**Background**

Schools teach control and robotics with simulated arms or single motors, because real arms are too heavy, too costly or closed to inspection. They need a desktop robot arm that a pupil can carry, program and take apart. It is sold by the class set. The maker assembles school kits by hand at benches and has no assembly machines.

**Goals**

- Six driven axes, counting the claw.
- Carry 50 g at 300 mm from the turning axis, with the arm level, in moves of a few seconds with rests between them.
- Turn at least 270° on its base.
- Grip anything from a 7 mm pencil to a 40 mm block.
- Every joint reports position, speed, load, temperature and voltage to the lesson software.
- One control that a pupil can strike cuts the power to all joints.
- Pupils can see the electronics.
- Work without a mains lead. The battery comes out for charging without tools.

**Constraints**

- 500 arms a year.
- Works cost of at most 400 euros, including tooling written off over three years.
- Mass of at most 850 g with battery.
- Stored folded in a cupboard space 250 mm wide, 250 mm deep and 300 mm high, loose leads included.
- It should stand unfastened wherever it works. Taping or screwing it to the bench is tolerated as a fallback.
- Dry classrooms, 10 to 30 °C.
- Schools own 11.1 V lithium packs of 69 × 32 × 19 mm and chargers, and construction parts with M2 holes on an 8 mm grid. Both must fit.
- Connects to a computer by USB and to tablets by Bluetooth.

**Design reasoning**

**The level arm**

The hard case is the arm held straight out. I want the load point a little beyond the 300 mm asked, and the links I arrive at put it 331 mm from the turning axis. The load alone then asks 0.050 × 9.81 × 0.331 = 0.16 N m of the shoulder. The motors weigh more than the load, so I choose them first.

The lessons need five readings from every joint, which points to smart bus servos with the driver and sensor inside. I take a 55 g type with M2 flange holes at 8 mm pitch, so the schools' grid comes with it. On 11.1 V it stalls at 1.38 N m, and I allow 0.27 N m for steady running. Its 300° of travel covers the 270° base turn without gearing.

Five servos ride beyond the shoulder axis, centred about 12, 104, 158, 200 and 270 mm out. They add 0.055 × 9.81 × 0.744 = 0.40 N m. With frames, fingers and screws I estimate 0.80 N m at the shoulder and 0.46 N m at the elbow, both still to be tested. The shoulder thus works at 58 % of stall. That suits moves of seconds, but not holding. A second shoulder servo would bring the steady torque to only 0.54 N m, still short, and add the dearest bought part. I keep one servo per axis and let the arm wait folded or upright.

The elbow, at 33 %, is also above the steady rating. The other four axes are easier. The hand and fingers weigh about 127 g. Even if all of that sat 100 mm from the wrist, the wrist would need (0.127 × 0.100 + 0.050 × 0.132) × 9.81 = 0.19 N m. The forearm roll sees about the same when the hand is pitched sideways. The base turn lifts nothing: 0.27 N m on an estimated 0.02 kg m² gives 13 rad/s².

**Folding into the cupboard**

Upright, the arm stands 488 mm high, so it has to fold. The shoulder leans 102° either way and the elbow closes to 141°, which brings the folded height to about 245 mm. The shoulder, elbow, wrist and claw servos each sit inside a U frame. One cheek is screwed to the horn, and the other turns on an acetal bush on the back of the servo. Hanging the next link on the horn alone would save the bush, but would put every sideways load on the servo's plain bearing. I accept that only at the base turn and the forearm roll, where the next frame sits flat on the horn. At the base, 0.80 N m over the 20 mm shaft means at least 40 N at each end, so that bearing needs an endurance test.

The base servo stands on top of the box. Inside, its 32 mm case would leave under 3 mm on either side and block the way for the wires.

**What tips it over**

With its load the arm weighs an estimated 0.81 kg, so 0.80 N m puts the centre of mass 0.80 / (9.81 × 0.81) = 101 mm from the turning axis. Three identical feet, 93 × 60 × 8 mm, stand in a T. They support the arm out to 128 mm in front and 104 mm at the sides, but only 95 mm on the front diagonals and 30 mm behind.

A fourth foot like the front one would make the base 256 mm deep, too much for the cupboard. A shorter one would need its own mould and leave the front diagonals as they are. Ballast would have to bring the total to 0.80 / (9.81 × 0.030) = 2.7 kg, against a limit of 850 g. So I keep three feet and use the fallback for full reach and for work over the back. The controller refuses both until a teacher has confirmed the fastening.

**Frames that repeat**

Each arm takes 18 frames and plates, or 9,000 a year. Bent aluminium would be stiff, but each frame would need at least two bends, and the nuts would be loose during hand assembly. Moulding forms the nut pockets, dowels and bearing bores in one shot. The cost limit then says: few moulds, used often. One long frame serves the upper arm and the hand, and one offset frame serves the base and the claw. End frames, side frames and link plates are used four times each. In all, 15 moulds make 35 pieces. Most walls that lie along the draw have 0.6° of draft or more, and slides form the holes in cheeks and ears.

The link plates and all frames but the wrist frame are PA6-GF30. I estimate that the shoulder yoke twists 0.009 rad under 0.80 N m, which is 3 mm at the load. In ABS it would be 0.032 rad, or 11 mm. The box, feet, battery holder, wrist frame and fingers are less critical and are moulded in ABS. The bushes and washers are acetal, which runs dry against the nylon.

The controller case is six panels of 2.5 mm clear acrylic, laser-cut and tabbed. Five are cemented, and the front is screwed on. A moulded case would need more tools, and pupils can look through this one.

**One moving finger**

A geared pair of fingers would centre the object, but needs more pieces and adds play. I fix one finger to the claw servo's frame and swing the other on an offset frame. The tips shut until they touch and open to about 88 mm. At 80 mm from the axis, 0.27 N m gives a steady 3.4 N. Holding 50 g between two faces with a friction of 0.3 takes 0.49 / (2 × 0.3) = 0.8 N. Stalled, the claw presses with 17 N. That bends the moving finger's link plate with about 17 × 0.057 = 0.97 N m across its cable window. Whether the plate and fingers bear it has still to be worked out.

**Ten amps through folding joints**

Six stalled servos draw 6 × 1.4 = 8.4 A. The spare sockets are limited to 1.1 A and the logic takes 0.15 A, so a 10 A fuse covers everything. A servo plug bears 3 A, so daisy-chaining all six is out. A heavy trunk runs to three tied-down splices, and no servo plug feeds more than two servos, 2.8 A. A freshly charged pack gives 12.6 V, though, which would make it 2.8 × 12.6 / 11.1 = 3.2 A, so above 11.1 V the controller limits every servo to the torque it has at 11.1 V. A faulty servo could still draw 10 A through its plug, so each of the four leads from a splice to a servo needs its own 3 A fuse. This is missed so far. The 16 mm sleeves are made for crimps alone, and a fuse in a free loop would stiffen it, so I still have to work out a place for each fuse, and whether it holds while two servos stall.

The leads cross the joints in free loops outside the links. The wrist's is the tightest: about 153 mm of lead for a 140 mm path, to be proved over the full travel. A hook on the wrist frame keeps those leads below the swinging fork. The toggle switch works a transistor that cuts the whole servo supply, and its lever stands 11 mm clear of the case. The transistor, the 10 A fuse and the chips aren't drawn on the board yet, and I have to find room for them.

The 69 × 32 × 19 mm battery slides into a holder behind the box, against a foam pad, and a spring catch holds it.

**Putting it together**

Each servo gets its address and is driven to centre. The box takes its brass inserts, the offset frame, the first splice and the feet. The base servo drops between the cheeks of the offset frame, and the holder, controller and battery follow. The shoulder yoke is screwed to the base horn. The upper arm, forearm, hand and claw are each built on the bench and joined from the base outward: slide servo and fork together, fit the bush and its M3 screw, then the four horn screws. Between forearm and hand, the wrist frame is screwed to the roll horn before its servo goes in. To change a servo, I undo its horn and frame screws, and its bush where it has one. At the base turn and the forearm roll, the next servo has to come out first, because it covers the horn screws.

**Against the brief**

- Six axes: met.
- 50 g at 300 mm: met on torque for short moves, with the load at 331 mm and the shoulder at 58 % of stall; heating to be tested. Holding level is above the steady rating, and a servo left out until it reaches 70 °C lets go. The controller folds the arm before that, at a temperature the heating test has to give.
- Base turn of 270°: met by the servo, 300°; the free lead is to be proved at both ends.
- Grip of 7 to 40 mm: met on opening, 0 to 88 mm; the tips lean inward, so the hold at both ends of the range is to be tested.
- Joint readings: met by the servos.
- Stop: met; it cuts all six. There are no brakes, so the arm sinks. Its blow on a hand has to be measured; if it can hurt, the whole arm must be made to sink more slowly before release.
- Visible electronics: met by the clear case, provided the chips go on the board's front.
- No mains lead, and battery out without tools: met; its lead has to be drawn back through the box.
- 500 a year: met for the moulds, 35 × 500 = 17,500 pieces. Each arm also takes 116 screws by hand, and that work has to be timed.
- Cost: not costed. Shared moulds, the laser-cut case and one servo per axis serve it. It has to be costed before a mould is ordered.
- Mass: not shown. My estimate of 760 g looks low: servos and battery take 412 g, and the box, feet, holder and case about 170 g. That leaves 178 g for frames, fingers, fasteners, electronics and leads, with the fuses and adapter lead still to come. I have to add it up again and weigh it; above 850 g, the box and feet need thinner walls.
- Cupboard: met, about 208 × 225 × 245 mm with the rear cable loop; the adapter lead must stow within the 250 mm.
- Standing unfastened: missed. It stands in front and at the sides out to 280 mm by estimate. Beyond that, and over the back, it must be taped or screwed down.
- Dry classroom: met; the case is not sealed. For 10 to 30 °C, the heating test has to be run at 30 °C.
- M2 grid: met; frames and link plates have 2.2 mm holes at 8 mm pitch.
- 11.1 V pack: met on size and voltage, missed on the plug. Cutting it off a charged pack can short it, and the charger may need it, so an adapter lead must join it to the controller's own. The schools have to say which plug their packs carry before the lead's other end and the place of the joint can be settled.
- USB and Bluetooth: met; Bluetooth by the radio module, USB by a USB-C socket at the right edge of the board. Its mouth lies 11.6 mm inside the case, further than the plug's 6.7 mm metal end reaches, so the 15 × 12 mm opening also lets in the plug's grip, at most 12.4 × 6.5 mm.

The model below lacks the fuses, the adapter lead and the board's transistor and chips. No arm should go to a school before these, the controller's limits, the heating test that sets its folding temperature and the test of the sinking arm are done. The costing holds up only the moulds.

design.py (build123d, millimetres) builds the pieces and their assembly, and ends with product, the parts list, where each made piece names the folder of its shop programs. Its other words: bodies: what moves as one, the first standing still; joins: how the copies of a body hold; joints: a tree, each at 0 in the pose drawn; after: joints that move first; holds_by: the pair that keeps a setting, or hand, or load; cables: drawn only; order: each copy with the way it comes from, and how far; show: about six seconds of the product at work; yearly: how many are made in a year; spec: the ratings, loads, sizes and flows of such a product; drives: what moves each axis; tools: tool points with their payload. Part 1 of 2:

FILE: design.py
"""OpenBotv v1: a desktop teaching arm of six bus servos and moulded kit frames, folded at rest."""
import functools
import math

from build123d import *

# ---------------------------------------------------------------- the kit's grid and fasteners
PITCH = 8
DRAFT = 0.6
SLOPE = math.tan(math.radians(DRAFT))
M2, M2_HOLE, M2_BORE, M2_HEAD, M2_HEAD_H, M2_PITCH = 2, 2.2, 4.4, 4, 1.6, 0.4
M3, M3_HOLE, M3_HEAD, M3_HEAD_H, M3_PITCH = 3, 3.2, 5.6, 2.4, 0.5
M25, M25_HEAD, M25_HEAD_H = 2.5, 5, 2.1
M2_INSERT, M25_INSERT, INSERT_L = 3, 3.5, 3  # brass heat-set inserts, and their holes
INSERT_HEAD, INSERT_HEAD_H = 5, 0.5  # of the headed inserts that hold the side feet
M25_CUT_HOLE = 2.9  # ISO 273 medium, for laser-cut holes
NUT_AF, NUT_H, NUT_POCKET, NUT_SLOT = 4, 1.6, 4.15, 4.1
SEAT = 2  # plastic under a screw's head or a nut
WINDOW = 8  # square cable window of the frames
CROSS = [(PITCH, 0), (0, PITCH), (-PITCH, 0), (0, -PITCH)]
SQUARE = [(PITCH, PITCH), (-PITCH, PITCH), (-PITCH, -PITCH), (PITCH, -PITCH)]

# ---------------------------------------------------------------- servo, AX-12A pattern: axis Y, horn to -Y, tail to +X
SERVO_HEAD, SERVO_TAIL, SERVO_HALF, SERVO_CORE, SERVO_NOSE_R = 12.5, 37.5, 16, 12.5, 7
HOLE_ROW, FIRST_HOLE, TAIL_HOLE = 13.5, 7, 35
RAIL_IN, RAIL_FLANGE, RAIL_END = 11.3, 1.8, 34
PANEL_FACE, PANEL_HALF, PANEL_END = 19, 10, 31
HORN_D, HORN_FACE, HORN_T, SHAFT_D, SHAFT_L = 22, 20.5, 4.2, 9, 20
SERVO_SCREWS, SERVO_SCREW_D, SERVO_SCREW_H = [(x, s * z) for x, z in ((-8.5, 9), (32.3, 10.4)) for s in (1, -1)], 3.2, 1.3
BACK_FACE, BACK_D, SPIGOT_FACE, IDLER_DEPTH, PILOT_D, PILOT_DEPTH = 18.3, 16, 20.3, 6.3, 5.1, 1.4
SOCKET_X, SOCKET_Z, SOCKET_FLOOR, WELL_FLOOR, WELL_HALF = 25, 5.2, 4, 10, 6
NEAR_SEAT, FAR_SEAT = FIRST_HOLE + PITCH, FIRST_HOLE + 2 * PITCH
SIDE_HOLES = [FIRST_HOLE + k * PITCH for k in range(4)]

# ---------------------------------------------------------------- U frames: axis Y, web to +X
FORK_IN, FORK_OUT, FORK_R, FORK_WEB, FORK_EDGE, FORK_BORE = 20.5, 24, 11, 4, 0.6, 8
FORK_BEVEL_X, FORK_BEVEL_Y, FORK_GUSSET, FORK_BLEND, WEB_ROW = 6.5, 5.5, 3, 3, 14
FORK_LEAD_X, FORK_LEAD_Y = 2.5, 0.9
FORK_SEAT = FORK_OUT - M2_HEAD_H
FRAME_HALF = 12.5
SHORT_REACH, LONG_REACH, LONG_HALF, LONG_WAIST, OFFSET, OFFSET_KNEE = 24, 52, 13, 44, 15, 3

# ---------------------------------------------------------------- saddle frames: ear holes along Y, web to +X
EAR_OUT, EAR_TIP, EAR_R, EAR_SEAT, EAR_EDGE, EAR_NOTCH, EAR_ROUND = 19, 3.3, 3.8, 17.5, 2, 3.5, 0.5
END_BACK, SIDE_BACK, PAD_T, PAD_HALF = 4.5, 7, 3.8, 11.1
SIDE_SEAT, SIDE_PAD_T = 3, 4.5
WRIST_FROM, WRIST_TO, WRIST_EAR_FROM, WRIST_EAR_TO, WRIST_CORNER = -27, 23, -FRAME_HALF, 16, 8
HOOK_Z, HOOK_W, HOOK_GAP, HOOK_END = -7.5, 8, 1.4, 2

# ---------------------------------------------------------------- link plate, idler, fingers
PLATE_L, PLATE_T, PLATE_CORNER_X, PLATE_CORNER_Y = 39, 4, 6, 4.5
DOWEL_D, DOWEL_H, DOWEL_GRIP = 3.7, 1, 0.02
DOWEL_SEAT = 4  # where all four dowels go in at once, in the finger and the foot
PLATE_SLOT_X, PLATE_SLOT = 15.5, (2.4, 4.5)
BUSH_D, BUSH_END, BUSH_FLANGE_D, BUSH_FLANGE_T, BUSH_SEAT, NOSE_D, NOSE_L = 7.8, 24.2, 11, 1.5, 0.3, 5, 1.2
WASHER_D, WASHER_BORE, WASHER_T = 14, 7.92, SPIGOT_FACE - BACK_FACE
FINGER_HALF, FINGER_T, FINGER_L, FINGER_WALL, FINGER_EDGE = 15, 11.5, 31.5, 1.8, 1.9
FINGER_FOOT_T, FINGER_GUSSET, FINGER_HEEL, FINGER_TOE, FINGER_FILLET, FINGER_STEP = 3.5, 5.5, 25.5, 17, 8, 25
FINGER_BEVEL, TIP_T, TIP_KNEE, TIP_L, TIP_ANGLE, TIP_R, TIP_SKIN = 5, 6, 2.5, 24, 22, 10, 2.6
FLUTE_Y, PIP_BACK = 8.9, 6
TONGUE_L, TONGUE_PLAY, CRUSH, PIP_D, PIP_H, ARM_W, ARM_T, ARM_SLIT = 17, 0.1, 0.03, 2.1, 0.6, 2.4, 1, 1.2
SOCKET_HALF, KEY_W, KEY_H, KEY_END, NUT_WAY = FINGER_HALF - FINGER_WALL - 0.6, 1.8, 2.5, 26, 2.6
FINGER_BACK = FAR_SEAT + FINGER_T  # the fixed finger's back, from the claw axis

# ---------------------------------------------------------------- base
FOOT_L, FOOT_W, FOOT_H, FOOT_R, FOOT_TOP, FOOT_RIM, FOOT_EDGE, FOOT_DRAFT = 93, 60, 8, 15, 3, 2, 1.5, 2
FOOT_BORE, FOOT_BORE_DEPTH, FOOT_RIB, FOOT_RIBS = 3.8, 1.5, 1.4, (29.5, 47.3, 68)
FOOT_ROWS = {8.5: (8,), 24: (2.3, 14), 35: (2.3, 14), 42: (6,), 52.5: (6,), 56: (0, 16), 64: (8,), 72: (0, 8, 16), 80: (8,), 88: (8,)}
FOOT_SLOTS, FOOT_SLOT_Y, FOOT_SLOT = (19, 76), 22, (2, 6.5)
FOOT_FIXINGS, FOOT_BOSS, FOOT_SEAT, FOOT_DOWEL_ROWS = ((72, 16), (88, 8)), 7, 3.6, (80, 88)
FOOT_REACH, FRONT_REACH, TIE_Y = 104, 128, -32
BOX_L, BOX_W, BOX_H, BOX_WALL, BOX_SKIRT, BOX_EDGE = 87, 44, 60, 3, PLATE_T, 1
BOSS_D, BOSS_RIB, POST_D, BOX_WINDOW_X = 6, 1.8, 5.8, 24
BOX_FLOOR, BOX_TOP = FOOT_H + BOX_SKIRT, FOOT_H + BOX_H
FOOT_BOLTS = [(sx * (FOOT_REACH - u), sy * y) for u, y in FOOT_FIXINGS for sx in (-1, 1) for sy in (-1, 1)]
TIE_BOLTS = [(x, TIE_Y + 2 * PITCH) for x in (-PITCH, PITCH)]
HOLDER_FROM, HOLDER_TO, HOLDER_LOW, HOLDER_HIGH, HOLDER_DEPTH, HOLDER_WALL, HOLDER_R = -38, 43, 29, 66, 22, 1.8, 5
HOLDER_LUG, HOLDER_POST, HOLDER_LUGS = 2.5, (-33.5, 61.5), [(-32, 23), (32, 23)]
HOLDER_LEAN = 3  # degrees, of the open end, where the mould's halves shut on each other
CATCH_ROOT, CATCH_END, CATCH_W, CATCH_SLIT, CATCH_BITE, CATCH_RAMP = 12, 48, 12, 1.5, 0.8, 3.5
BATTERY, BATTERY_END, BATTERY_PAD, PAD_WALL = (69, 19, 32), 40.7, (5, 15, 20), -31.8
BALANCE_L, BUS_WIRE, POWER_WIRE, THIN_WIRE = 9, 1.3, 1.7, 0.8  # AWG 22, 18 and 28
SPLICE_D, SPLICE_L, STRAP_W, STRAP_T, SHORT_STRAP, LONG_STRAP, STRAP_X = 6.5, 16, 2.5, 1, 10.8, 25.8, 41.5

# ---------------------------------------------------------------- controller: X and Z as in the product, front to -Y
SHEET, CASE_DEPTH, CASE_H, CASE_TAB, CASE_END_TAB, CASE_PLAY, CASE_R = 2.5, 22, 56, 27, 16, 0.2, 2
CASE_Z = BOX_FLOOR + CASE_H / 2
CASE_BOLTS = [(x, CASE_Z + z) for x in (-38.2, 38.2) for z in (-21, 21)]
CASE_GAP = CASE_DEPTH - 2 * SHEET  # four spacers on the corner screws keep it
BOARD_L, BOARD_W, BOARD_T, BOARD_X, BOARD_Z, BOARD_GAP, BOARD_R = 66.5, 27, 1.6, -2, 50, 6, 1.5
BOARD_HOLES = [(x, y) for x in (-30, 30) for y in (-10.5, 10.5)]
BOARD_BOLTS = [(BOARD_X + x, BOARD_Z + y) for x, y in BOARD_HOLES]
BUS_PITCH, LINK_PITCH, TRUNK_PITCH, POWER_PITCH = 2.5, 1.25, 3.96, 5  # Molex SPOX 5264/5267, PicoBlade, JST VH and JST NV
BUS_SOCKETS = [(x, -7, 0) for x in (-14.5, -3.4)]
POWER_SOCKET, TRUNK_SOCKET, LINK_SOCKET, SWITCH = (-21.4, 2, 0), (-9.3, 2, 0), (12.5, 0, 90), (-29.7, 0, 90)
USB_SOCKET, USB_BODY, USB_LEGS = (30.2, 0, 90), (8.94, 7.35, 3.26), 8  # its mouth stands 0.6 beyond the board's edge, which keeps the plug's grip off the board
WAFER_H, WAFER_FRONT, WAFER_BACK, POST_PIN, HEAVY_PLUG_H = 3.2, 4.8, 3.7, 1.2, 13.3
SWITCH_BODY, SWITCH_NECK, SWITCH_PITCH, LEVER_L, LEVER_THROW = (8.1, 5.1, 8.6), (5, 5.6), 2.54, 9.4, 24  # the lever stands 11 clear of the case, for a finger to strike
PLUG_W, PLUG_H, PLUG_GRIP, SOCKET_WALL, SOCKET_H, SOCKET_BASE = 3.5, 8, 0.04, 0.7, 6, 1.5
LINK_PLUG, LINK_SOCKET_H = (5.35, 1.8, 4.5), 4.2
RADIO, RADIO_AT, RADIO_WALL = (31, 17, 8), (-25, -33), 0.8

# ---------------------------------------------------------------- links, and the pose at rest
BASE_Z = BOX_TOP + SHORT_REACH + PITCH
SHOULDER_Z = BASE_Z + HORN_FACE + SHORT_REACH
UPPER_ARM = TAIL_HOLE + END_BACK + LONG_REACH
ROLL_X, ROLL_Z = TAIL_HOLE + 4 * PITCH, NEAR_SEAT - 2 * PITCH
WRIST_X = HORN_FACE + SIDE_BACK + HOLE_ROW
HAND = LONG_REACH + END_BACK + HOLE_ROW
SHOULDER, ELBOW, WRIST, CLAW = 101.5, 140.8, 94.3, 75.5
SHOULDER_LIMIT, ELBOW_BACK, TURN_LIMIT, WRIST_LIMIT, CLAW_SHUT, CLAW_TRAVEL = 102, 125, 150, 110, 8.9, 70


def mirrored(points):
    """A closed outline from its half above the X axis."""
    return [*points, *[(x, -y) for x, y in reversed(points)]]


def tangent(point, side):
    """Where a line from the point touches the round end of a cheek."""
    turn = math.atan2(point[1], point[0]) + side * math.acos(FORK_R / math.hypot(*point))
    return FORK_R * math.cos(turn), FORK_R * math.sin(turn)


def box_wall(x):
    """The base box's walls thicken toward its middle by the draft of the two cores."""
    return BOX_WALL + (BOX_L / 2 - abs(x)) * SLOPE


# ================================================================ U frames
def cheek_outline(upper, lower):
    """upper and lower are the cheek's edges from the round end to the web."""
    with BuildSketch(Plane.XZ) as cheek:
        with BuildLine():
            ends = tangent(upper[0], 1), tangent(lower[0], -1)
            Polyline(ends[0], *upper, *reversed(lower), ends[1])
            ThreePointArc(ends[1], (-FORK_R, 0), ends[0])
        make_face()
    return cheek.sketch


def fork_blank(reach, outline):
    """A U frame without its holes."""
    inner, lead = reach - FORK_WEB, FORK_LEAD_X - FORK_R
    root, mouth = [FORK_IN - (x - PITCH) * SLOPE for x in (inner - FORK_GUSSET, lead)]
    with BuildPart() as fork:
        extrude(outline, FORK_OUT, both=True)
        cheeks = [e for f in fork.faces().filter_by(Plane.XZ) for e in f.edges() if e.center().X < reach]
        fillet(cheeks, FORK_EDGE)
        with BuildSketch() as section:  # the mouth flares, to lead the servo in
            Polygon(*mirrored([(inner, root - FORK_GUSSET), (inner - FORK_GUSSET, root), (lead, mouth), (lead - 2 * FORK_LEAD_X, mouth + 2 * FORK_LEAD_Y)]), align=None)
            fillet(section.vertices().filter_by(lambda v: v.X > 0), FORK_BLEND)
            for side in (1, -1):
                corner = [(reach - FORK_BEVEL_X, side * FORK_OUT), (reach, side * (FORK_OUT - FORK_BEVEL_Y)), (reach, side * FORK_OUT)]
                Polygon(*corner[::side], align=None)
        extrude(amount=reach + FORK_R, both=True, mode=Mode.SUBTRACT)
    return fork.part


def pierced_fork(blank, reach, middle, marks, pockets=(*CROSS, *SQUARE), outer_row=True):
    """Horn holes and cable windows in both cheeks, and the grid of nut pockets in the web."""
    outer = [(x, y) for x in (PITCH, -PITCH) for y in (WEB_ROW, -WEB_ROW) if outer_row]
    with BuildPart() as fork:
        add(blank)
        for side in (1, -1):
            cheek = Plane((0, side * FORK_OUT, 0), (1, 0, 0), (0, side, 0))
            with Locations(cheek):
                with Locations(*CROSS):
                    CounterBoreHole(M2_HOLE / 2, M2_BORE / 2, M2_HEAD_H, FORK_WEB)
                with Locations(*[(x, -side * z) for x, z in marks]):
                    Hole(M2 / 2, FORK_WEB)
            with BuildSketch(cheek):
                Circle(FORK_BORE / 2 + 0.05)
            extrude(amount=-FORK_WEB, taper=DRAFT, mode=Mode.SUBTRACT)
            with BuildSketch(cheek):
                with Locations((reach - FORK_BEVEL_X + 1.5, -side * middle)):
                    Rectangle(FORK_BEVEL_X - 1.5, WINDOW)
            extrude(amount=-WINDOW, taper=1, mode=Mode.SUBTRACT)
        web = Plane((reach - FORK_WEB, 0, middle), (0, 0, 1), (-1, 0, 0))
        with BuildSketch(web):
            with Locations(*pockets):
                RegularPolygon(NUT_POCKET / 2, 6, major_radius=False)
            for hole in outer:
                with Locations(hole):
                    RectangleRounded(6, 3, 0.6)
        extrude(amount=SEAT - FORK_WEB, taper=1, mode=Mode.SUBTRACT)
        with BuildSketch(web):
            Circle(FORK_BORE / 2)
        extrude(amount=-FORK_WEB, taper=1, mode=Mode.SUBTRACT)
        with Locations(web):
            with Locations(*pockets, *outer):
                Hole(M2_HOLE / 2, FORK_WEB)
    return fork.part


@functools.cache
def short_blank():
    return fork_blank(SHORT_REACH, cheek_outline([(SHORT_REACH, FRAME_HALF)], [(SHORT_REACH, -FRAME_HALF)]))


@functools.cache
def long_blank():
    edge = [(LONG_WAIST, LONG_HALF - (LONG_REACH - LONG_WAIST) * SLOPE), (LONG_REACH, LONG_HALF)]
    return fork_blank(LONG_REACH, cheek_outline(edge, [(x, -z) for x, z in edge]))


def offset_outline():
    high, low = OFFSET + FRAME_HALF, OFFSET - FRAME_HALF
    upper = [(OFFSET_KNEE, high - (SHORT_REACH - OFFSET_KNEE) * SLOPE), (SHORT_REACH, high)]
    lower = [(SHORT_REACH - FORK_BEVEL_X - 0.5, low - FORK_BEVEL_X * 2 * SLOPE), (SHORT_REACH, low)]
    return cheek_outline(upper, lower)


@functools.cache
def offset_blank():
    return fork_blank(SHORT_REACH, offset_outline())


def make_short_frame():
    """The shoulder's whole moment twists this web, so it is pierced for the horn's four screws and the middle bore only."""
    return pierced_fork(short_blank(), SHORT_REACH, 0, [(15, PITCH), (15, -PITCH)], CROSS, False)


def make_long_frame():
    return pierced_fork(long_blank(), LONG_REACH, 0, [(x, z) for x in (2 * PITCH, 4 * PITCH) for z in (PITCH, -PITCH)])


def make_offset_frame():
    return pierced_fork(offset_blank(), SHORT_REACH, OFFSET, [(PITCH, 2 * PITCH)])


# ================================================================ saddle frames
def saddle_blank(back, low, high, notches, web_outline=None, pad=PAD_T):
    """A web with two ears from low to high that straddle a servo's flanges. notches: (side, how far toward the back)."""
    lean = (back + EAR_TIP) * SLOPE
    with BuildPart() as saddle:
        with BuildSketch(Plane.XZ) as side_view:
            Polygon((back, low), (back, high), (-EAR_TIP, high - lean), (-EAR_TIP, low + lean), align=None)
            fillet(side_view.vertices().group_by(Axis.X)[0], EAR_R)
        extrude(amount=EAR_OUT, both=True)
        fillet([e for f in saddle.faces().filter_by(Plane.XZ) for e in f.edges() if e.center().X < back], EAR_ROUND)
        with BuildSketch() as section:
            Polygon((back, -EAR_OUT), (back, EAR_OUT), (-back, EAR_OUT), (-back, -EAR_OUT), align=None)
            chamfer(section.vertices().group_by(Axis.X)[-1], EAR_EDGE)
            Polygon(*mirrored([(back - SEAT, SERVO_HALF), (-2 * back, SERVO_HALF + (3 * back - SEAT) * SLOPE)]), align=None, mode=Mode.SUBTRACT)
        extrude(amount=high - low, both=True, mode=Mode.INTERSECT)
        if web_outline:
            with BuildSketch(Plane.YZ.offset(back)):
                Polygon(*web_outline, align=None)
            extrude(amount=-SEAT)
        with BuildSketch(Plane.YZ.offset(back - SEAT)):
            ends = (WRIST_FROM + 1.5, WRIST_TO - 2.5) if web_outline else (low + 0.5, high - 0.5)
            with Locations((0, sum(ends) / 2)):
                RectangleRounded(2 * PAD_HALF, ends[1] - ends[0], 2 if web_outline else 1.5)
        extrude(amount=SEAT - pad, taper=1)
        for side, depth in notches:
            with BuildSketch(Plane.YZ.offset(-EAR_TIP)):
                with Locations((side * (SERVO_HALF + 2), 0)):
                    Rectangle(6, 2 * EAR_NOTCH)
            extrude(amount=EAR_TIP + depth, taper=1, mode=Mode.SUBTRACT)
    return saddle.part


def pierced_saddle(blank, back, ear_holes, pockets, window=0, seat=SEAT, thick=PAD_T):
    with BuildPart() as saddle:
        add(blank)
        for side, z in ear_holes:
            with Locations(Plane((0, side * EAR_OUT, z), (1, 0, 0), (0, side, 0))):
                CounterBoreHole(M2_HOLE / 2, M2_BORE / 2 - 0.1, EAR_OUT - EAR_SEAT, EAR_OUT - SERVO_HALF)
        pad = Plane((back - thick, 0, 0), (0, 0, 1), (-1, 0, 0))
        with BuildSketch(pad):
            with Locations(*pockets):
                RegularPolygon(NUT_POCKET / 2, 6, major_radius=False)
        extrude(amount=seat - thick, taper=1, mode=Mode.SUBTRACT)
        with Locations(pad):
            with Locations(*pockets):
                Hole(M2_HOLE / 2, thick)
        with BuildSketch(pad):
            with Locations((window, 0)):
                RectangleRounded(WINDOW - 0.5, WINDOW - 0.5, 0.5)
        extrude(amount=-thick, taper=1, mode=Mode.SUBTRACT)
    return saddle.part


EAR_HOLES = [(side, z) for side in (1, -1) for z in (PITCH, -PITCH)]
WRIST_HOLES = [(1, PITCH), (1, 0), (-1, PITCH), (-1, -PITCH)]  # the far ear leaves room for its hook


@functools.cache
def end_blank():
    return saddle_blank(END_BACK, -FRAME_HALF, FRAME_HALF, [(1, END_BACK - SEAT - 0.5)])


@functools.cache
def side_blank():
    return saddle_blank(SIDE_BACK, -FRAME_HALF, FRAME_HALF, [(1, SIDE_BACK), (-1, SIDE_BACK)], pad=SIDE_PAD_T)


def dowel_seats():
    """Recesses round one row of a side frame's holes, for a link plate's dowels."""
    with BuildPart() as seats:
        with BuildSketch(Plane.YZ.offset(SIDE_BACK)):
            with Locations(*[(y, PITCH) for y in (-PITCH, 0, PITCH)]):
                Circle(DOWEL_D / 2)
        extrude(amount=-DOWEL_H, taper=1)
    return seats.part


def hook_groove():
    """Under the wrist frame's hook: it clamps both leads flat on the servo's back, below the swing of the hand's fork."""
    with BuildPart() as groove:
        with BuildSketch(Plane.YZ.offset(-EAR_TIP)):
            with Locations((SERVO_HALF, HOOK_Z)):
                RectangleRounded(2 * HOOK_GAP, HOOK_W, 0.5)
        extrude(amount=EAR_TIP + HOOK_END, taper=1)
    return groove.part


@functools.cache
def wrist_blank():
    half = [(SERVO_HALF - WRIST_CORNER + 2, WRIST_FROM), (SERVO_HALF + 1, WRIST_EAR_FROM), (SERVO_HALF + 1, WRIST_EAR_TO), (SERVO_HALF - WRIST_CORNER + 2, WRIST_TO)]
    with BuildPart() as saddle:
        add(saddle_blank(SIDE_BACK, WRIST_EAR_FROM, WRIST_EAR_TO, [(-1, 0.5)], [*half, *[(-y, z) for y, z in reversed(half)]]))
        add(hook_groove(), mode=Mode.SUBTRACT)
    return saddle.part


def make_end_frame():
    return pierced_saddle(end_blank(), END_BACK, [*EAR_HOLES, (-1, 0)], CROSS + SQUARE)


def make_side_frame():
    with BuildPart() as frame:
        add(pierced_saddle(side_blank(), SIDE_BACK, EAR_HOLES, CROSS + SQUARE, seat=SIDE_SEAT, thick=SIDE_PAD_T))
        add(dowel_seats(), mode=Mode.SUBTRACT)
    return frame.part


def make_wrist_frame():
    pockets = [(z - NEAR_SEAT, y) for z, y in CROSS] + [(z + 9, y) for z, y in CROSS + SQUARE] + [(9, 0)]
    with BuildPart() as frame:
        add(pierced_saddle(wrist_blank(), SIDE_BACK, WRIST_HOLES, pockets, -NEAR_SEAT))
        with BuildSketch(Plane.XZ.offset(-SERVO_HALF)):  # behind the hook the leads rise, where the fork never comes
            with Locations((HOOK_END - 0.1, HOOK_Z + HOOK_W / 2)):
                RectangleRounded(2 * SIDE_BACK, 2 * HOOK_W, 0.5, align=(Align.MIN, Align.MAX))
        extrude(amount=SERVO_HALF - EAR_OUT, taper=-1, mode=Mode.SUBTRACT)
    return frame.part


# ================================================================ link plate
def make_link_plate():
    rows = [(k * PITCH, y) for k in range(-2, 3) for y in (PITCH, -PITCH)]
    pockets = [p for p in rows if abs(p[0]) < 2 * PITCH] + [(PITCH, 0), (-PITCH, 0)]
    end, edge = PLATE_L / 2, FRAME_HALF
    with BuildPart() as plate:
        with BuildSketch():
            Polygon(*mirrored([(end, edge - PLATE_CORNER_Y), (end - PLATE_CORNER_X, edge), (PLATE_CORNER_X - end, edge), (-end, edge - PLATE_CORNER_Y)]), align=None)
        extrude(amount=PLATE_T, taper=1)
        with BuildSketch(Plane.XY.offset(PLATE_T)):
            with Locations(*pockets):
                RegularPolygon(NUT_POCKET / 2, 6, major_radius=False, rotation=30)
            with GridLocations(4 * PITCH + 2, 2 * PITCH + 4, 2, 2):  # open corners for the outer screws
                RectangleRounded(10.6, 9.6, 2)
            with GridLocations(PITCH, 2 * PITCH, 2, 2):
                RectangleRounded(1.6, 6, 0.4)
            with GridLocations(3.7 * PITCH, 0, 2, 1):
                RectangleRounded(6.4, 7.4, 1)
        extrude(amount=SEAT - PLATE_T, taper=1, mode=Mode.SUBTRACT)
        with BuildSketch(Plane.XY.offset(PLATE_T)):  # round field about the window
            Circle(5.1)
        extrude(amount=-0.8, taper=10, mode=Mode.SUBTRACT)
        with BuildSketch():  # four hollow dowels locate it on a side frame, a finger or a foot
            with Locations(*[p for p in rows if p[0] > 0]):
                Circle((DOWEL_D + DOWEL_GRIP) / 2)
        extrude(amount=-DOWEL_H, taper=1)
        chamfer(plate.edges().group_by(Axis.Z)[0], 0.2)
        with Locations(*rows, (PITCH, 0), (-PITCH, 0)):
            Hole(M2_HOLE / 2)
        with BuildSketch(Plane.XY.offset(PLATE_T)):
            RectangleRounded(WINDOW - 0.5, WINDOW - 0.5, 1)
            with GridLocations(2 * PLATE_SLOT_X, 0, 2, 1):
                Rectangle(*PLATE_SLOT)
        extrude(amount=-PLATE_T, taper=1, mode=Mode.SUBTRACT)
    return plate.part


# ================================================================ idler
def make_idler_bush():
    """The flange stands on z = 0, the shank runs in a U frame's cheek, and the nose centres both on the servo's spigot."""
    with BuildPart() as bush:
        Cylinder(BUSH_FLANGE_D / 2, BUSH_FLANGE_T, align=(Align.CENTER, Align.CENTER, Align.MIN))
        fillet(bush.edges().group_by(Axis.Z)[-1], 0.5)
        for d, end in ((BUSH_D, 0), (NOSE_D, NOSE_L)):
            with BuildSketch():
                Circle(d / 2)
            extrude(amount=SPIGOT_FACE - BUSH_END - end, taper=DRAFT)
            chamfer(bush.edges().group_by(Axis.Z)[0], 0.3)
        with Locations((0, 0, BUSH_FLANGE_T)):
            CounterBoreHole(M3_HOLE / 2, M3_HEAD / 2 + 0.2, BUSH_FLANGE_T - BUSH_SEAT)
    return bush.part


def make_idler_washer():
    """Pressed on the servo's spigot, so that it stays there while the fork slides over its bevelled rim."""
    with BuildPart() as washer:
        with BuildSketch():
            Circle(WASHER_D / 2)
            Circle(WASHER_BORE / 2, mode=Mode.SUBTRACT)
        extrude(amount=WASHER_T)
        chamfer(washer.edges().group_by(Axis.Z)[-1].sort_by(SortBy.LENGTH)[-1], 0.6)
        chamfer(washer.edges().group_by(Axis.Z)[0].sort_by(SortBy.LENGTH)[0], 0.3)
    return washer.part


# ================================================================ fingers: along X from the root, the back on z = 0
def finger_socket(floor):
    """The room in a finger's stem, which takes the tip's tongue."""
    with BuildPart() as room:
        with BuildSketch(Plane.YZ.offset(FINGER_L)):
            with Locations((0, -FINGER_T / 2)):
                Rectangle(2 * SOCKET_HALF, FINGER_T - 2 * FINGER_WALL)
        extrude(amount=floor - FINGER_L, taper=DRAFT)
        with BuildSketch(Plane.YZ.offset(floor)):  # this key runs in the tip's middle flute, and stops a tip that is upside down
            with Locations((0, FINGER_WALL - FINGER_T)):
                Rectangle(KEY_W, 2 * KEY_H)
        extrude(amount=KEY_END - floor, taper=DRAFT, mode=Mode.SUBTRACT)
    return room.part


def finger_roof(x):
    """The stem's back thickens toward the root by the core's draft."""
    return FINGER_WALL + (FINGER_L - x) * SLOPE


def finger_cores(toe):
    """Pockets in the root face that core out the heel's gusset, and the toe's fillet."""
    with BuildPart() as cores:
        with BuildSketch(Plane.YZ):
            with GridLocations(FINGER_HALF - 0.7, 0, 2, 1):
                Rectangle(FINGER_HALF - 2.5, 2 * FINGER_HEEL)
        extrude(amount=PITCH, taper=1)
        with BuildSketch(Plane.XZ):
            for z, up, deep in [(0.1 - FINGER_T, -1, 5.2), (0.2, 1, 4.2)][:1 + toe]:
                Polygon(*[(0, z), (deep, z + 0.1 * up), (deep, z + 1.1 * up), (SEAT, z + 4.3 * up), (0, z + 4.4 * up)][::up], align=None)
        extrude(amount=FINGER_HALF, both=True, mode=Mode.INTERSECT)
    return cores.part


def finger_stem(back_edge, edge_from):
    """The stem with its heel; back_edge closes the side view round the root."""
    lean, mouth = FINGER_L * SLOPE, FINGER_L - FINGER_BEVEL
    side = [(0, -FINGER_HEEL), (FINGER_FOOT_T, -FINGER_HEEL + 0.2), (FINGER_FOOT_T, -FINGER_T - FINGER_GUSSET), (FINGER_FOOT_T + FINGER_GUSSET, -FINGER_T - lean),
            (mouth, -FINGER_T), (FINGER_L, -TIP_T), (FINGER_L, 0), *back_edge]
    with BuildPart() as stem:
        with BuildSketch(Plane.XZ) as side_view:
            Polygon(*side, align=None)
            if knee := [v for v in side_view.vertices() if abs(v.X - FINGER_FOOT_T) + abs(v.Y) < 0.01]:
                fillet(knee, FINGER_FILLET)
        extrude(amount=2 * FINGER_HALF, both=True)
        with BuildSketch():
            Polygon(*mirrored([(FINGER_L, FINGER_HALF), (0, FINGER_HALF + lean)]), align=None)
        extrude(amount=2 * FINGER_HEEL, both=True, mode=Mode.INTERSECT)
        with BuildSketch(Plane.YZ.offset(edge_from)):
            with GridLocations(2 * FINGER_HALF, 0, 2, 1):
                RegularPolygon(FINGER_EDGE, 4)
        extrude(amount=FINGER_L, mode=Mode.SUBTRACT)
        add([finger_socket(FINGER_FOOT_T), finger_cores(bool(knee))], mode=Mode.SUBTRACT)
    return stem.part


@functools.cache
def fixed_finger_blank():
    return finger_stem([(FINGER_FOOT_T, 0), (FINGER_FOOT_T, FINGER_TOE - 0.2), (0, FINGER_TOE)], FINGER_STEP)


FINGER_BOLTS = [(y, FAR_SEAT + z - FINGER_BACK) for y, z in ((PITCH, -PITCH), (-PITCH, -PITCH), (0, PITCH))]
FINGER_PLATE_X = PITCH - FRAME_HALF + 2 * PITCH  # the link plate's last row of holes, from the finger's root
PLATE_BOLTS = [(x, y) for x in (FINGER_PLATE_X - PITCH, FINGER_PLATE_X) for y in (PITCH, -PITCH)]
PIPS = [(FINGER_L - PIP_BACK, y) for y in (FLUTE_Y, -FLUTE_Y)]
LEDGE_END, NUT_CORNER = FINGER_L - TONGUE_L - 0.3, NUT_AF / 2 / math.cos(math.radians(30))


def nut_ways(start, end):
    """Two blind slots under the moving finger's back: a nut pushed to the end of one lies under its hole and cannot turn."""
    with BuildPart() as ways:
        with BuildSketch(Plane.YZ.offset(start)):
            with Locations(*[(y, -finger_roof(start)) for y in (PITCH, -PITCH)]):
                Rectangle(NUT_POCKET + 0.05, NUT_WAY, align=(Align.CENTER, Align.MAX))
        extrude(amount=end - start, taper=DRAFT)
    return ways.part


def root_nut_ways():
    return nut_ways(0, FINGER_PLATE_X - PITCH + NUT_CORNER + 0.05)


@functools.cache
def moving_finger_blank():
    with BuildPart() as stem:
        add(finger_stem([(0, 0)], 0))
        with BuildSketch(Plane.YZ.offset(FINGER_FOOT_T)):  # ledges in the socket's corners take the nuts
            with GridLocations(2 * PITCH + 1, 0, 2, 1):
                with Locations((0, -FINGER_WALL)):
                    Rectangle(2 * (SOCKET_HALF - PITCH - 0.4), NUT_WAY + FINGER_WALL, align=(Align.CENTER, Align.MAX))
        extrude(amount=LEDGE_END - FINGER_FOOT_T, taper=DRAFT)
        add([root_nut_ways(), nut_ways(LEDGE_END, FINGER_PLATE_X - NUT_CORNER - 0.05)], mode=Mode.SUBTRACT)
    return stem.part


def make_fixed_finger():
    with BuildPart() as finger:
        add(fixed_finger_blank())
        with Locations(*PIPS):
            Hole(M2_HOLE / 2, FINGER_WALL + 1)
        with BuildSketch(Plane.YZ.offset(FINGER_L)):  # ways down to the nuts' seats
            with Locations(*FINGER_BOLTS):
                RegularPolygon(NUT_POCKET / 2 + 0.3, 6, major_radius=False)
        extrude(amount=SEAT - FINGER_L, taper=DRAFT, mode=Mode.SUBTRACT)
        with Locations(Plane.YZ.offset(SEAT)):
            with Locations(*FINGER_BOLTS):
                Hole(M2_HOLE / 2, SEAT)
    return finger.part


def make_moving_finger():
    with BuildPart() as finger:
        add(moving_finger_blank())
        with Locations(*PIPS):
            Hole(M2_HOLE / 2, FINGER_WALL + 1)
        with Locations(*PLATE_BOLTS):
            CounterBoreHole(M2_HOLE / 2, DOWEL_SEAT / 2, DOWEL_H, FINGER_WALL + 1)
    return finger.part


def tongue_top(x):
    """The tongue tapers with its socket. It lies on the socket's floor and sides, and two crush ribs press it there."""
    return -finger_roof(FINGER_L + x) - TONGUE_PLAY


def tip_point(along, under):
    """A point of the bent blade's side view, from the knee."""
    turn = math.radians(TIP_ANGLE)
    return TIP_KNEE + along * math.cos(turn) - under * math.sin(turn), -along * math.sin(turn) - under * math.cos(turn)


def tip_line(under):
    """The line at that depth under the back: through the knee, to beyond the blade's end."""
    return [(TIP_KNEE - under * math.tan(math.radians(TIP_ANGLE / 2)), -under), tip_point(2 * TIP_L, under)]


def make_finger_tip():
    """The seam with the stem lies on x = 0."""
    end, top = tip_point(TIP_L, 0)[0], Plane((0, 0, tongue_top(0)), (1, 0, SLOPE), (-SLOPE, 0, 1))
    sole = [(x, finger_roof(FINGER_L + x) - FINGER_T) for x in (0, -2 * TONGUE_L)]
    with BuildPart() as tip:
        with BuildSketch() as plan:
            Polygon(*mirrored([(end, FINGER_HALF), (-TONGUE_L, FINGER_HALF)]), align=None)
            fillet(plan.vertices().group_by(Axis.X)[-1], TIP_R)
        extrude(amount=-TIP_L, taper=1)
        with BuildSketch(Plane.XZ):
            Polygon((0, 0), (0, -TIP_T), *tip_line(TIP_T), *reversed(tip_line(0)), align=None)
        extrude(amount=2 * FINGER_HALF, both=True, mode=Mode.INTERSECT)
        back = tip.faces().filter_by(lambda f: f.normal_at().Z > 0.9)
        fillet([e for f in back for e in f.edges() if abs(e.center().Y) > 1 or e.center().X > TIP_L / 2], FINGER_EDGE - 0.4)
        with BuildSketch(top) as tongue:
            Polygon(*mirrored([(x, SOCKET_HALF + CRUSH + x * SLOPE) for x in (2, -TONGUE_L)]), align=None)
            fillet(tongue.vertices().group_by(Axis.X)[0], 1)
        extrude(amount=FINGER_WALL - FINGER_T, taper=1.2)
        with BuildSketch(top):  # crush ribs
            with Locations(*[(-TONGUE_L / 2, y) for y in (4, -4)]):
                SlotOverall(TONGUE_L - 2, 1)
        extrude(amount=TONGUE_PLAY + CRUSH, taper=45)
        with BuildSketch(Plane.XZ):
            Polygon((0, -TIP_T), (-FINGER_BEVEL, -FINGER_T), (-FINGER_BEVEL, -TIP_L), tip_line(TIP_T)[1], tip_line(TIP_T)[0], align=None)
            Polygon(*sole, (-2 * TONGUE_L, -TIP_L), (0, -TIP_L), align=None)
        extrude(amount=2 * FINGER_HALF, both=True, mode=Mode.SUBTRACT)
        with BuildPart(mode=Mode.SUBTRACT):  # three flutes between the gripping ribs
            with BuildSketch(Plane.XY.offset(-TIP_L)):
                Rectangle(2 * end, 9)
                with GridLocations(0, 2 * FLUTE_Y, 1, 2):
                    Rectangle(2 * end, 5.2)
                RectangleRounded(2 * (end - SEAT), 2 * (FINGER_HALF - SEAT), TIP_R - SEAT, mode=Mode.INTERSECT)
            extrude(amount=TIP_L, taper=DRAFT)
            with BuildSketch(Plane.XZ):
                Polygon(*[(x, tongue_top(x) - SEAT) for x in (-2 * TONGUE_L, -1)], *tip_line(TIP_SKIN), (2 * TIP_L, -TIP_L), (-2 * TONGUE_L, -TIP_L), align=None)
            extrude(amount=FINGER_HALF, both=True, mode=Mode.INTERSECT)
        root, free = SEAT - TONGUE_L, 1.5 - PIP_BACK
        with BuildSketch(top):  # two spring arms, each in its window
            with Locations((root, FLUTE_Y), (root, -FLUTE_Y)):
                Rectangle(free - root + ARM_SLIT, ARM_W + 2 * ARM_SLIT, align=(Align.MIN, Align.CENTER))
        extrude(amount=-SEAT - 0.1, taper=-1.5, mode=Mode.SUBTRACT)
        with BuildSketch(top):
            with Locations((root - 1, FLUTE_Y), (root - 1, -FLUTE_Y)):
                Rectangle(free - root + 1, ARM_W, align=(Align.MIN, Align.CENTER))
        extrude(amount=-ARM_T)
        with BuildPart():  # ramped pips that snap into the stem and keep the taper home; a pin through its holes frees them
            lead, foot = -PIP_BACK - PIP_D / 2, tongue_top(-PIP_BACK)
            with Locations(*[(x - FINGER_L, y, foot) for x, y in PIPS]):
                Cylinder(PIP_D / 2, 2 * (PIP_H + TONGUE_PLAY))
            with BuildSketch(Plane.XZ):
                Polygon((lead, foot + 0.05), (lead + PIP_D, foot + 1), (lead, foot + 1), align=None)
            extrude(amount=FINGER_HALF, both=True, mode=Mode.SUBTRACT)
    return tip.part


# ================================================================ base
def make_foot():
    """The outer end lies on x = 0."""
    holes = [(u, y) for u, row in FOOT_ROWS.items() for y in sorted({s * v for v in row for s in (1, -1)})]
    fixings = [(u, s * y) for u, y in FOOT_FIXINGS for s in (1, -1)]
    with BuildPart() as foot:
        with BuildSketch():
            with Locations((FOOT_L / 2, 0)):
                RectangleRounded(FOOT_L, FOOT_W, FOOT_R)
        extrude(amount=FOOT_H, taper=FOOT_DRAFT)
        fillet(foot.edges().group_by(Axis.Z)[-1], FOOT_EDGE)
        with BuildPart(mode=Mode.SUBTRACT) as hollow:  # ribbed underside
            with BuildSketch():
                with Locations((FOOT_L / 2, 0)):
                    RectangleRounded(FOOT_L - 2 * FOOT_RIM, FOOT_W - 2 * FOOT_RIM, FOOT_R - FOOT_RIM)
                with Locations(*[(u, 0) for u in FOOT_RIBS]):
                    Rectangle(FOOT_RIB, FOOT_W, mode=Mode.SUBTRACT)
            extrude(amount=FOOT_H - FOOT_TOP, taper=FOOT_DRAFT)
            fillet(hollow.edges().group_by(Axis.Z)[-1], FOOT_RIM / 4)
        with BuildSketch(Plane.XY.offset(FOOT_H - FOOT_TOP)):  # bosses under the fixing holes give a head or nut a thick seat
            with Locations(*fixings):
                Circle(FOOT_BOSS / 2)
        extrude(amount=FOOT_SEAT - NUT_H - FOOT_H + FOOT_TOP, taper=1)
        with BuildSketch(Plane.XY.offset(FOOT_SEAT - NUT_H)):
            with Locations(*fixings):
                RegularPolygon(NUT_POCKET / 2, 6, major_radius=False)
        extrude(amount=NUT_H, taper=1, mode=Mode.SUBTRACT)
        with Locations(*[(u, y, FOOT_H) for u, y in holes]):
            CounterBoreHole(M2_HOLE / 2, FOOT_BORE / 2, FOOT_BORE_DEPTH, FOOT_H - FOOT_SEAT)
        with Locations(*[(u, y, FOOT_H) for u, y in holes if u in FOOT_DOWEL_ROWS]):  # seats for the tie plate's dowels
            Hole(DOWEL_SEAT / 2, FOOT_BORE_DEPTH)
        with BuildSketch(Plane.XY.offset(FOOT_H)):
            with Locations(*[(u + way * 4, s * FOOT_SLOT_Y) for u, way in zip(FOOT_SLOTS, (-1, 1)) for s in (1, -1)]):
                RectangleRounded(10, FOOT_SLOT[1] + 0.4, 2)
        extrude(amount=-0.4, mode=Mode.SUBTRACT)
        with BuildSketch(Plane.XY.offset(FOOT_H)):
            with Locations(*[(u, s * FOOT_SLOT_Y) for u in FOOT_SLOTS for s in (1, -1)]):
                Rectangle(*FOOT_SLOT)
        extrude(amount=-FOOT_TOP, mode=Mode.SUBTRACT)
    return foot.part


def box_tunnel(side):
    """Half of the room in the base box, from one open end to the middle."""
    low, high = BOX_FLOOR + BOX_WALL, BOX_TOP - BOX_WALL
    with BuildPart() as room:
        with BuildSketch(Plane.YZ.offset(side * BOX_L / 2)):
            with Locations((0, (low + high) / 2)):
                RectangleRounded(BOX_W - 2 * BOX_WALL, high - low, BOX_WALL / 2)
        extrude(amount=-side * BOX_L / 2, taper=DRAFT)
    return room.part


def make_base_box():
    """It stands on the feet, at its height in the product."""
    top_holes = [(s * x, y) for s in (1, -1) for x in (16, 32) for y in (16, 12, 8, 0, -4, -8, -16)]
    top_holes += [(s * 24, y) for s in (1, -1) for y in (16, 9, -9, -16)] + [(-40, -16), (40, -16), *SQUARE]
    back_holes = [(k * PITCH, HOLDER_LUGS[0][1] + row * PITCH) for k in range(-5, 6) for row in range(5)]
    back_holes = [p for p in back_holes if p not in HOLDER_LUGS]
    with BuildPart() as box:
        with Locations((0, 0, FOOT_H)):
            Box(BOX_L, BOX_W, BOX_H, align=(Align.CENTER, Align.CENTER, Align.MIN))
        chamfer(box.edges().filter_by(Axis.X).group_by(Axis.Z)[-1], BOX_EDGE)
        add([box_tunnel(1), box_tunnel(-1)], mode=Mode.SUBTRACT)
        with BuildSketch(Plane.XY.offset(FOOT_H)):  # skirt, ribbed bosses and the way in for the tie plate
            Rectangle(BOX_L - 2 * SEAT, BOX_W - 2 * SEAT)
            with Locations(*FOOT_BOLTS):
                Circle(BOSS_D / 2, mode=Mode.SUBTRACT)
            with Locations(*[(x, y + math.copysign(PITCH, y)) for x, y in FOOT_BOLTS]):
                Rectangle(BOSS_RIB, 2 * PITCH, mode=Mode.SUBTRACT)
            with Locations((0, -BOX_W / 2)):
                Rectangle(2 * FRAME_HALF + 0.6, PITCH)
        extrude(amount=BOX_SKIRT, taper=1, mode=Mode.SUBTRACT)
        with BuildSketch(Plane.XY.offset(FOOT_H)):  # the feet's bosses stand back by their inserts' heads
            with Locations(*FOOT_BOLTS):
                Circle(BOSS_D / 2 + 0.2)
        extrude(amount=INSERT_HEAD_H, taper=1, mode=Mode.SUBTRACT)
        with BuildSketch(Plane.XY.offset(BOX_FLOOR)):  # bosses that locate the tie plate by its open corners
            with Locations(*TIE_BOLTS):
                Circle(BOSS_D / 2 - 0.3)
        extrude(amount=SEAT - PLATE_T, taper=1)
        with BuildSketch(Plane.XY.offset(BOX_FLOOR)):  # saddle for a cable tie
            with Locations((-BOX_WINDOW_X, 0)):
                Rectangle(2 * STRAP_W, SHORT_STRAP - 1)
        extrude(amount=box_wall(BOX_WINDOW_X) - PLATE_T, taper=1)
        for z, holes in ((FOOT_H, FOOT_BOLTS), (FOOT_H + SEAT, TIE_BOLTS)):  # for inserts
            with BuildSketch(Plane.XY.offset(z)):
                with Locations(*holes):
                    Circle(M2_INSERT / 2)
            extrude(amount=2 * BOX_SKIRT, taper=DRAFT, mode=Mode.SUBTRACT)
        with BuildSketch(Plane.XY.offset(BOX_FLOOR)):  # the driver's way to the screws under the top, and slots for the cable tie
            with Locations((0, 1)):
                RectangleRounded(23, 25, 3)
            with Locations(*[(-BOX_WINDOW_X, s * (SHORT_STRAP + STRAP_T) / 2) for s in (1, -1)]):
                RectangleRounded(STRAP_W + 1, STRAP_T + 0.6, 0.4)
        extrude(amount=BOX_SKIRT, taper=1, mode=Mode.SUBTRACT)
        with Locations(*[(x, y, BOX_TOP) for x, y in top_holes]):
            Hole(M2_HOLE / 2, BOX_SKIRT)
        with BuildSketch(Plane.XY.offset(BOX_TOP)):  # cable windows
            with GridLocations(2 * BOX_WINDOW_X, 0, 2, 1):
                RectangleRounded(7, 11, 2)
        extrude(amount=-BOX_SKIRT, taper=1, mode=Mode.SUBTRACT)
        back, front = Plane.XZ.offset(-BOX_W / 2), Plane.XZ.offset(BOX_W / 2)
        with BuildSketch(back):
            with Locations(*back_holes):
                Circle(M2_HOLE / 2)
            with Locations(*HOLDER_LUGS, HOLDER_POST):  # for inserts
                Circle(M2_INSERT / 2)
        extrude(amount=BOX_SKIRT, taper=DRAFT, mode=Mode.SUBTRACT)
        with BuildSketch(front):  # four posts locate the case's back and carry the board
            with Locations(*BOARD_BOLTS):
                Circle(POST_D / 2)
        extrude(amount=SHEET + BOARD_GAP, taper=1)
        for high, holes, d in ((SHEET + BOARD_GAP, BOARD_BOLTS, M2_INSERT), (0, CASE_BOLTS, M25_INSERT)):  # for inserts
            with BuildSketch(front.offset(high)):
                with Locations(*holes):
                    Circle(d / 2)
            extrude(amount=-high - BOX_SKIRT, taper=DRAFT, mode=Mode.SUBTRACT)
    return box.part


HOLDER_L, HOLDER_H = HOLDER_TO - HOLDER_FROM, HOLDER_HIGH - HOLDER_LOW
HOLDER_MIDDLE = (HOLDER_FROM + HOLDER_TO) / 2, (HOLDER_LOW + HOLDER_HIGH) / 2


def holder_room():
    """Closed at the left and open at the right, where the battery slides in."""
    with BuildPart() as room:
        with BuildSketch(Plane.XZ):
            with Locations((HOLDER_FROM + HOLDER_WALL, HOLDER_MIDDLE[1])):
                Rectangle(CATCH_END - HOLDER_FROM, HOLDER_H - 2 * HOLDER_WALL, align=(Align.MIN, Align.CENTER))
        extrude(amount=HOLDER_WALL - HOLDER_DEPTH, taper=DRAFT)
        fillet(room.edges().filter_by(Axis.X).group_by(Axis.Y)[-1], HOLDER_R - HOLDER_WALL)
        with BuildSketch(Plane.XZ.offset(-HOLDER_DEPTH)):  # screw post in the corner, and a cross wall for the foam pad
            with Locations(HOLDER_POST):
                Circle(4.4)
            with Locations((PAD_WALL, HOLDER_POST[1])):
                Rectangle(HOLDER_WALL, HOLDER_H, align=Align.MAX)
        extrude(amount=HOLDER_DEPTH, taper=DRAFT, mode=Mode.SUBTRACT)
    return room.part


def holder_mouth():
    """What lies beyond the leaning open end."""
    far, back = CATCH_END + HOLDER_DEPTH, HOLDER_TO - HOLDER_DEPTH * math.tan(math.radians(HOLDER_LEAN))
    with BuildPart() as mouth:
        with BuildSketch(Plane.XY.offset(HOLDER_MIDDLE[1])):
            Polygon((HOLDER_TO, 0), (far, 0), (far, HOLDER_DEPTH), (back, HOLDER_DEPTH), align=None)
        extrude(amount=HOLDER_H, both=True)
    return mouth.part


def holder_bore():
    """The way down the corner post to its screw."""
    with BuildPart() as bore:
        with BuildSketch(Plane.XZ.offset(-HOLDER_DEPTH)):
            with Locations(HOLDER_POST):
                Circle(M2_BORE / 2 + 0.4)
        extrude(amount=HOLDER_DEPTH - HOLDER_LUG, taper=DRAFT)
        with BuildSketch(Plane.XZ):
            with Locations(HOLDER_POST):
                Circle(M2_HOLE / 2)
        extrude(amount=-HOLDER_LUG)
    return bore.part

def make_battery_holder():
    """Its rim lies on y = 0, against the back of the base box; X and Z as in the product."""
    rim, ear = Plane.XZ, (HOLDER_POST[0] + 1, HOLDER_HIGH + 1.7)
    inside, barb, middle = HOLDER_DEPTH - HOLDER_WALL, BATTERY[1] - CATCH_BITE, HOLDER_MIDDLE[1]
    with BuildPart() as holder:
        with BuildSketch(rim):
            with Locations(HOLDER_MIDDLE):
                Rectangle(HOLDER_L, HOLDER_H)
        extrude(amount=-HOLDER_DEPTH, taper=DRAFT)
        fillet(holder.edges().filter_by(Axis.X).group_by(Axis.Y)[-1], HOLDER_R)
        add(holder_room(), mode=Mode.SUBTRACT)
        add(holder_mouth(), mode=Mode.SUBTRACT)
        add(holder_bore(), mode=Mode.SUBTRACT)
        with BuildSketch(Plane.XY.offset(middle)):  # spring catch: its tab is lifted, and the thumb pushes the battery out
            Polygon((BATTERY_END, HOLDER_DEPTH), (BATTERY_END, barb), (BATTERY_END + 0.6, barb), (BATTERY_END + 0.6 + CATCH_RAMP, inside), (CATCH_END, inside), (CATCH_END, HOLDER_DEPTH), align=None)
        extrude(amount=CATCH_W / 2, both=True)
        with BuildSketch(Plane.XZ.offset(-HOLDER_DEPTH)):  # the catch's slits and the thumb's window
            with Locations(*[((CATCH_ROOT + CATCH_END) / 2, middle + s * (CATCH_W + CATCH_SLIT) / 2) for s in (1, -1)]):
                SlotOverall(CATCH_END - CATCH_ROOT, CATCH_SLIT)
            with Locations((-9, middle)):
                SlotOverall(30, 16)
        extrude(amount=HOLDER_WALL, mode=Mode.SUBTRACT)
        with BuildSketch(rim):
            with Locations(*[(x, z + 1.5) for x, z in HOLDER_LUGS]):
                RectangleRounded(10, 11, 1.5)
            with Locations(ear):  # ear for a cable tie
                RectangleRounded(10, 5.5, 2.5)
        extrude(amount=-HOLDER_LUG)
        with Locations(rim):
            with Locations(*HOLDER_LUGS, ear):
                Hole(M2_HOLE / 2, HOLDER_LUG)
    return holder.part


# ================================================================ controller case: flat panels, from z = 0 up
def case_plate():
    """Front and back: notched for the walls' tabs, about the middle of the case."""
    with BuildSketch() as plate:
        RectangleRounded(BOX_L, CASE_H, CASE_R)
        with GridLocations(0, CASE_H, 1, 2):
            Rectangle(CASE_TAB + 2 * CASE_PLAY, 2 * SHEET, mode=Mode.SUBTRACT)
        with GridLocations(BOX_L, 0, 2, 1):
            Rectangle(2 * SHEET, CASE_END_TAB + 2 * CASE_PLAY, mode=Mode.SUBTRACT)
        with Locations(*[(x, z - CASE_Z) for x, z in CASE_BOLTS]):
            Circle(M25_CUT_HOLE / 2, mode=Mode.SUBTRACT)
    return plate.sketch


def make_case_back():
    with BuildPart() as panel:
        extrude(case_plate(), SHEET)
        with Locations(*[(x, z - CASE_Z) for x, z in BOARD_BOLTS]):
            Hole(POST_D / 2 + CASE_PLAY)
    return panel.part


def make_case_front():
    with BuildPart() as panel:
        extrude(case_plate(), SHEET)
        with BuildSketch():  # windows: sockets and header, switch and battery plug, radio socket
            with Locations((BOARD_X, BOARD_Z - CASE_Z)):
                with Locations((-6, -1)):
                    RectangleRounded(29, 18, 2)
                with Locations((-24, 1.5)):
                    RectangleRounded(20, 13, 3)
                with Locations((LINK_SOCKET[0] + 2, 0)):
                    RectangleRounded(7, 11, 1.5)
        extrude(amount=SHEET, mode=Mode.SUBTRACT)
    return panel.part


def make_case_wall():
    """Top and bottom, between the two ends."""
    with BuildPart() as panel:
        with BuildSketch():
            Rectangle(BOX_L - 2 * SHEET, CASE_GAP)
            Rectangle(CASE_TAB, CASE_DEPTH)
            Rectangle(BOX_L, PITCH)
        extrude(amount=SHEET)
    return panel.part


def make_case_end():
    """Its window lets in the USB plug at the right, and air at the left."""
    with BuildPart() as panel:
        with BuildSketch():
            Rectangle(CASE_H, CASE_GAP)
            Rectangle(CASE_END_TAB, CASE_DEPTH)
            with GridLocations(CASE_H, 0, 2, 1):
                Rectangle(2 * SHEET, PITCH + 2 * CASE_PLAY, mode=Mode.SUBTRACT)
            with Locations((BOARD_Z - CASE_Z, 0)):
                RectangleRounded(15, 12, 1, mode=Mode.SUBTRACT)
        extrude(amount=SHEET)
    return panel.part


def pin_row(count, pitch):
    return [((k - (count - 1) / 2) * pitch, 0) for k in range(count)]


def on_board(spot):
    return Pos(spot[0], spot[1], BOARD_T) * Rot(0, 0, spot[2])


def make_controller_board():
    with BuildPart() as board:
        with BuildSketch():
            RectangleRounded(BOARD_L, BOARD_W, BOARD_R)
        extrude(amount=BOARD_T)
        with Locations(*BOARD_HOLES):
            Hole(M2_HOLE / 2)
        for spots, count, pitch, drill in ((BUS_SOCKETS, 3, BUS_PITCH, 0.85), ([POWER_SOCKET], 2, POWER_PITCH, 1.7), ([TRUNK_SOCKET], 3, TRUNK_PITCH, 1.7),
                                           ([LINK_SOCKET], 4, LINK_PITCH, 0.5), ([USB_SOCKET], 2, USB_LEGS, 1), ([SWITCH], 3, SWITCH_PITCH, 1)):
            with Locations(*map(on_board, spots)):
                with Locations(*pin_row(count, pitch)):
                    Hole(drill / 2)
    return board.part


# ================================================================ bought parts
FLANGE_HOLES = [(x, s * HOLE_ROW) for x in SIDE_HOLES for s in (1, -1)] + [(TAIL_HOLE, PITCH), (TAIL_HOLE, -PITCH)]


def plug_length(pins):
    return pins * BUS_PITCH + 1


def plug_outline(length, width):
    """A plug's section, keyed by one cut corner."""
    with BuildSketch() as outline:
        Rectangle(length, width)
        chamfer(outline.vertices().group_by(Axis.X)[-1].sort_by(Axis.Y)[-1], 0.8)
    return outline.sketch


def servo_socket(side):
    """Where a plug stands in the servo's back."""
    return Plane((SOCKET_X, SOCKET_FLOOR, side * SOCKET_Z), (0, 0, 1), (0, 1, 0)).location


def make_servo_case():
    with BuildPart() as case:
        with BuildSketch(Plane.XZ) as core:
            Polygon(*mirrored([(RAIL_END, SERVO_CORE), (-SERVO_HEAD, SERVO_CORE)]), align=None)
            fillet(core.vertices().group_by(Axis.X)[0], SERVO_NOSE_R)
        extrude(amount=SERVO_HALF, both=True)
        with BuildSketch(Plane.XZ.offset(6), Plane.XZ.offset(-6)):  # seams of the three case parts
            add(core.sketch_local)
            offset(core.sketch_local, -0.3, mode=Mode.SUBTRACT)
        extrude(amount=0.2, both=True, mode=Mode.SUBTRACT)
        with BuildSketch(Plane.XZ.offset(RAIL_IN), Plane.XZ.offset(-SERVO_HALF)) as rails:
            Polygon(*mirrored([(SERVO_TAIL, 10.5), (SERVO_TAIL - 1, 11.5), (RAIL_END, 11.5), (RAIL_END, SERVO_HALF - 1.5), (RAIL_END - 1.5, SERVO_HALF), (3, SERVO_HALF), (-4, SERVO_CORE)]), align=None)
        extrude(amount=SERVO_HALF - RAIL_IN)
        with BuildSketch(Plane.XZ.offset(SERVO_HALF - RAIL_FLANGE - 1.8), Plane.XZ.offset(RAIL_FLANGE - SERVO_HALF)):  # nut slots
            with Locations(*[Pos(x, z) * Rot(0, 0, math.copysign(90, z) if x < TAIL_HOLE else 0) for x, z in FLANGE_HOLES]):
                RegularPolygon(NUT_SLOT / 2, 6, major_radius=False)
                Rectangle(PITCH / 2, NUT_SLOT, align=(Align.MIN, Align.CENTER))
        extrude(amount=1.8, mode=Mode.SUBTRACT)
        with BuildSketch(Plane.XZ.offset(RAIL_IN - 1), Plane.XZ.offset(-SERVO_HALF)):
            with Locations(*FLANGE_HOLES):
                Circle(M2_HOLE / 2)
        extrude(amount=SERVO_HALF - RAIL_IN + 1, mode=Mode.SUBTRACT)
        with BuildSketch(Plane.XZ.offset(SERVO_HALF)):  # gear cover
            Polygon(*mirrored([(PANEL_END, PANEL_HALF - 1), (PANEL_END - 1, PANEL_HALF), (7, PANEL_HALF)]), align=None)
            Circle(HORN_D / 2 + 0.5, mode=Mode.SUBTRACT)
        extrude(amount=PANEL_FACE - SERVO_HALF)
        chamfer(case.edges().group_by(Axis.Y)[0].filter_by(GeomType.LINE).filter_by(lambda e: e.center().X > HORN_D / 2), 0.8)
        with Locations(Plane.XZ.offset(SERVO_HALF)):  # seats of the four case screws
            with Locations(*SERVO_SCREWS):
                Hole(SERVO_SCREW_D / 2 + 0.1, SERVO_SCREW_H)
        with BuildSketch(Plane.YZ.offset(SERVO_TAIL)):  # window of the indicator lamp
            with Locations((-(SERVO_HALF + RAIL_IN) / 2, 0)):
                RectangleRounded(2.6, 8, 0.6)
        extrude(amount=-0.6, mode=Mode.SUBTRACT)
        with BuildSketch(Plane.XZ.offset(PANEL_FACE)):  # label field
            with Locations((21, 0)):
                RectangleRounded(9, 16, 1)
        extrude(amount=-0.3, mode=Mode.SUBTRACT)
        back = Plane.XZ.offset(-SERVO_HALF)
        with BuildSketch(back):  # idler boss and spigot
            Circle(BACK_D / 2)
        extrude(amount=SERVO_HALF - BACK_FACE)
        with BuildSketch(back):
            Circle(FORK_BORE / 2)
        extrude(amount=SERVO_HALF - SPIGOT_FACE)
        with Locations(Plane((0, SPIGOT_FACE, 0), z_dir=(0, 1, 0))):
            CounterBoreHole(M3 / 2, PILOT_D / 2, PILOT_DEPTH, IDLER_DEPTH)
        with Locations(Plane.XZ.offset(SERVO_HALF)):
            Hole(SHAFT_D / 2 + 0.03, SHAFT_L)
        with BuildSketch(back):  # well for the two bus sockets
            with Locations((SOCKET_X - 1, 0)):
                RectangleRounded(2 * WELL_HALF, 21, 1)
        extrude(amount=SERVO_HALF - WELL_FLOOR, mode=Mode.SUBTRACT)
        for side in (1, -1):
            extrude(servo_socket(side) * plug_outline(plug_length(3), PLUG_W), PLUG_H, mode=Mode.SUBTRACT)
    return case.part
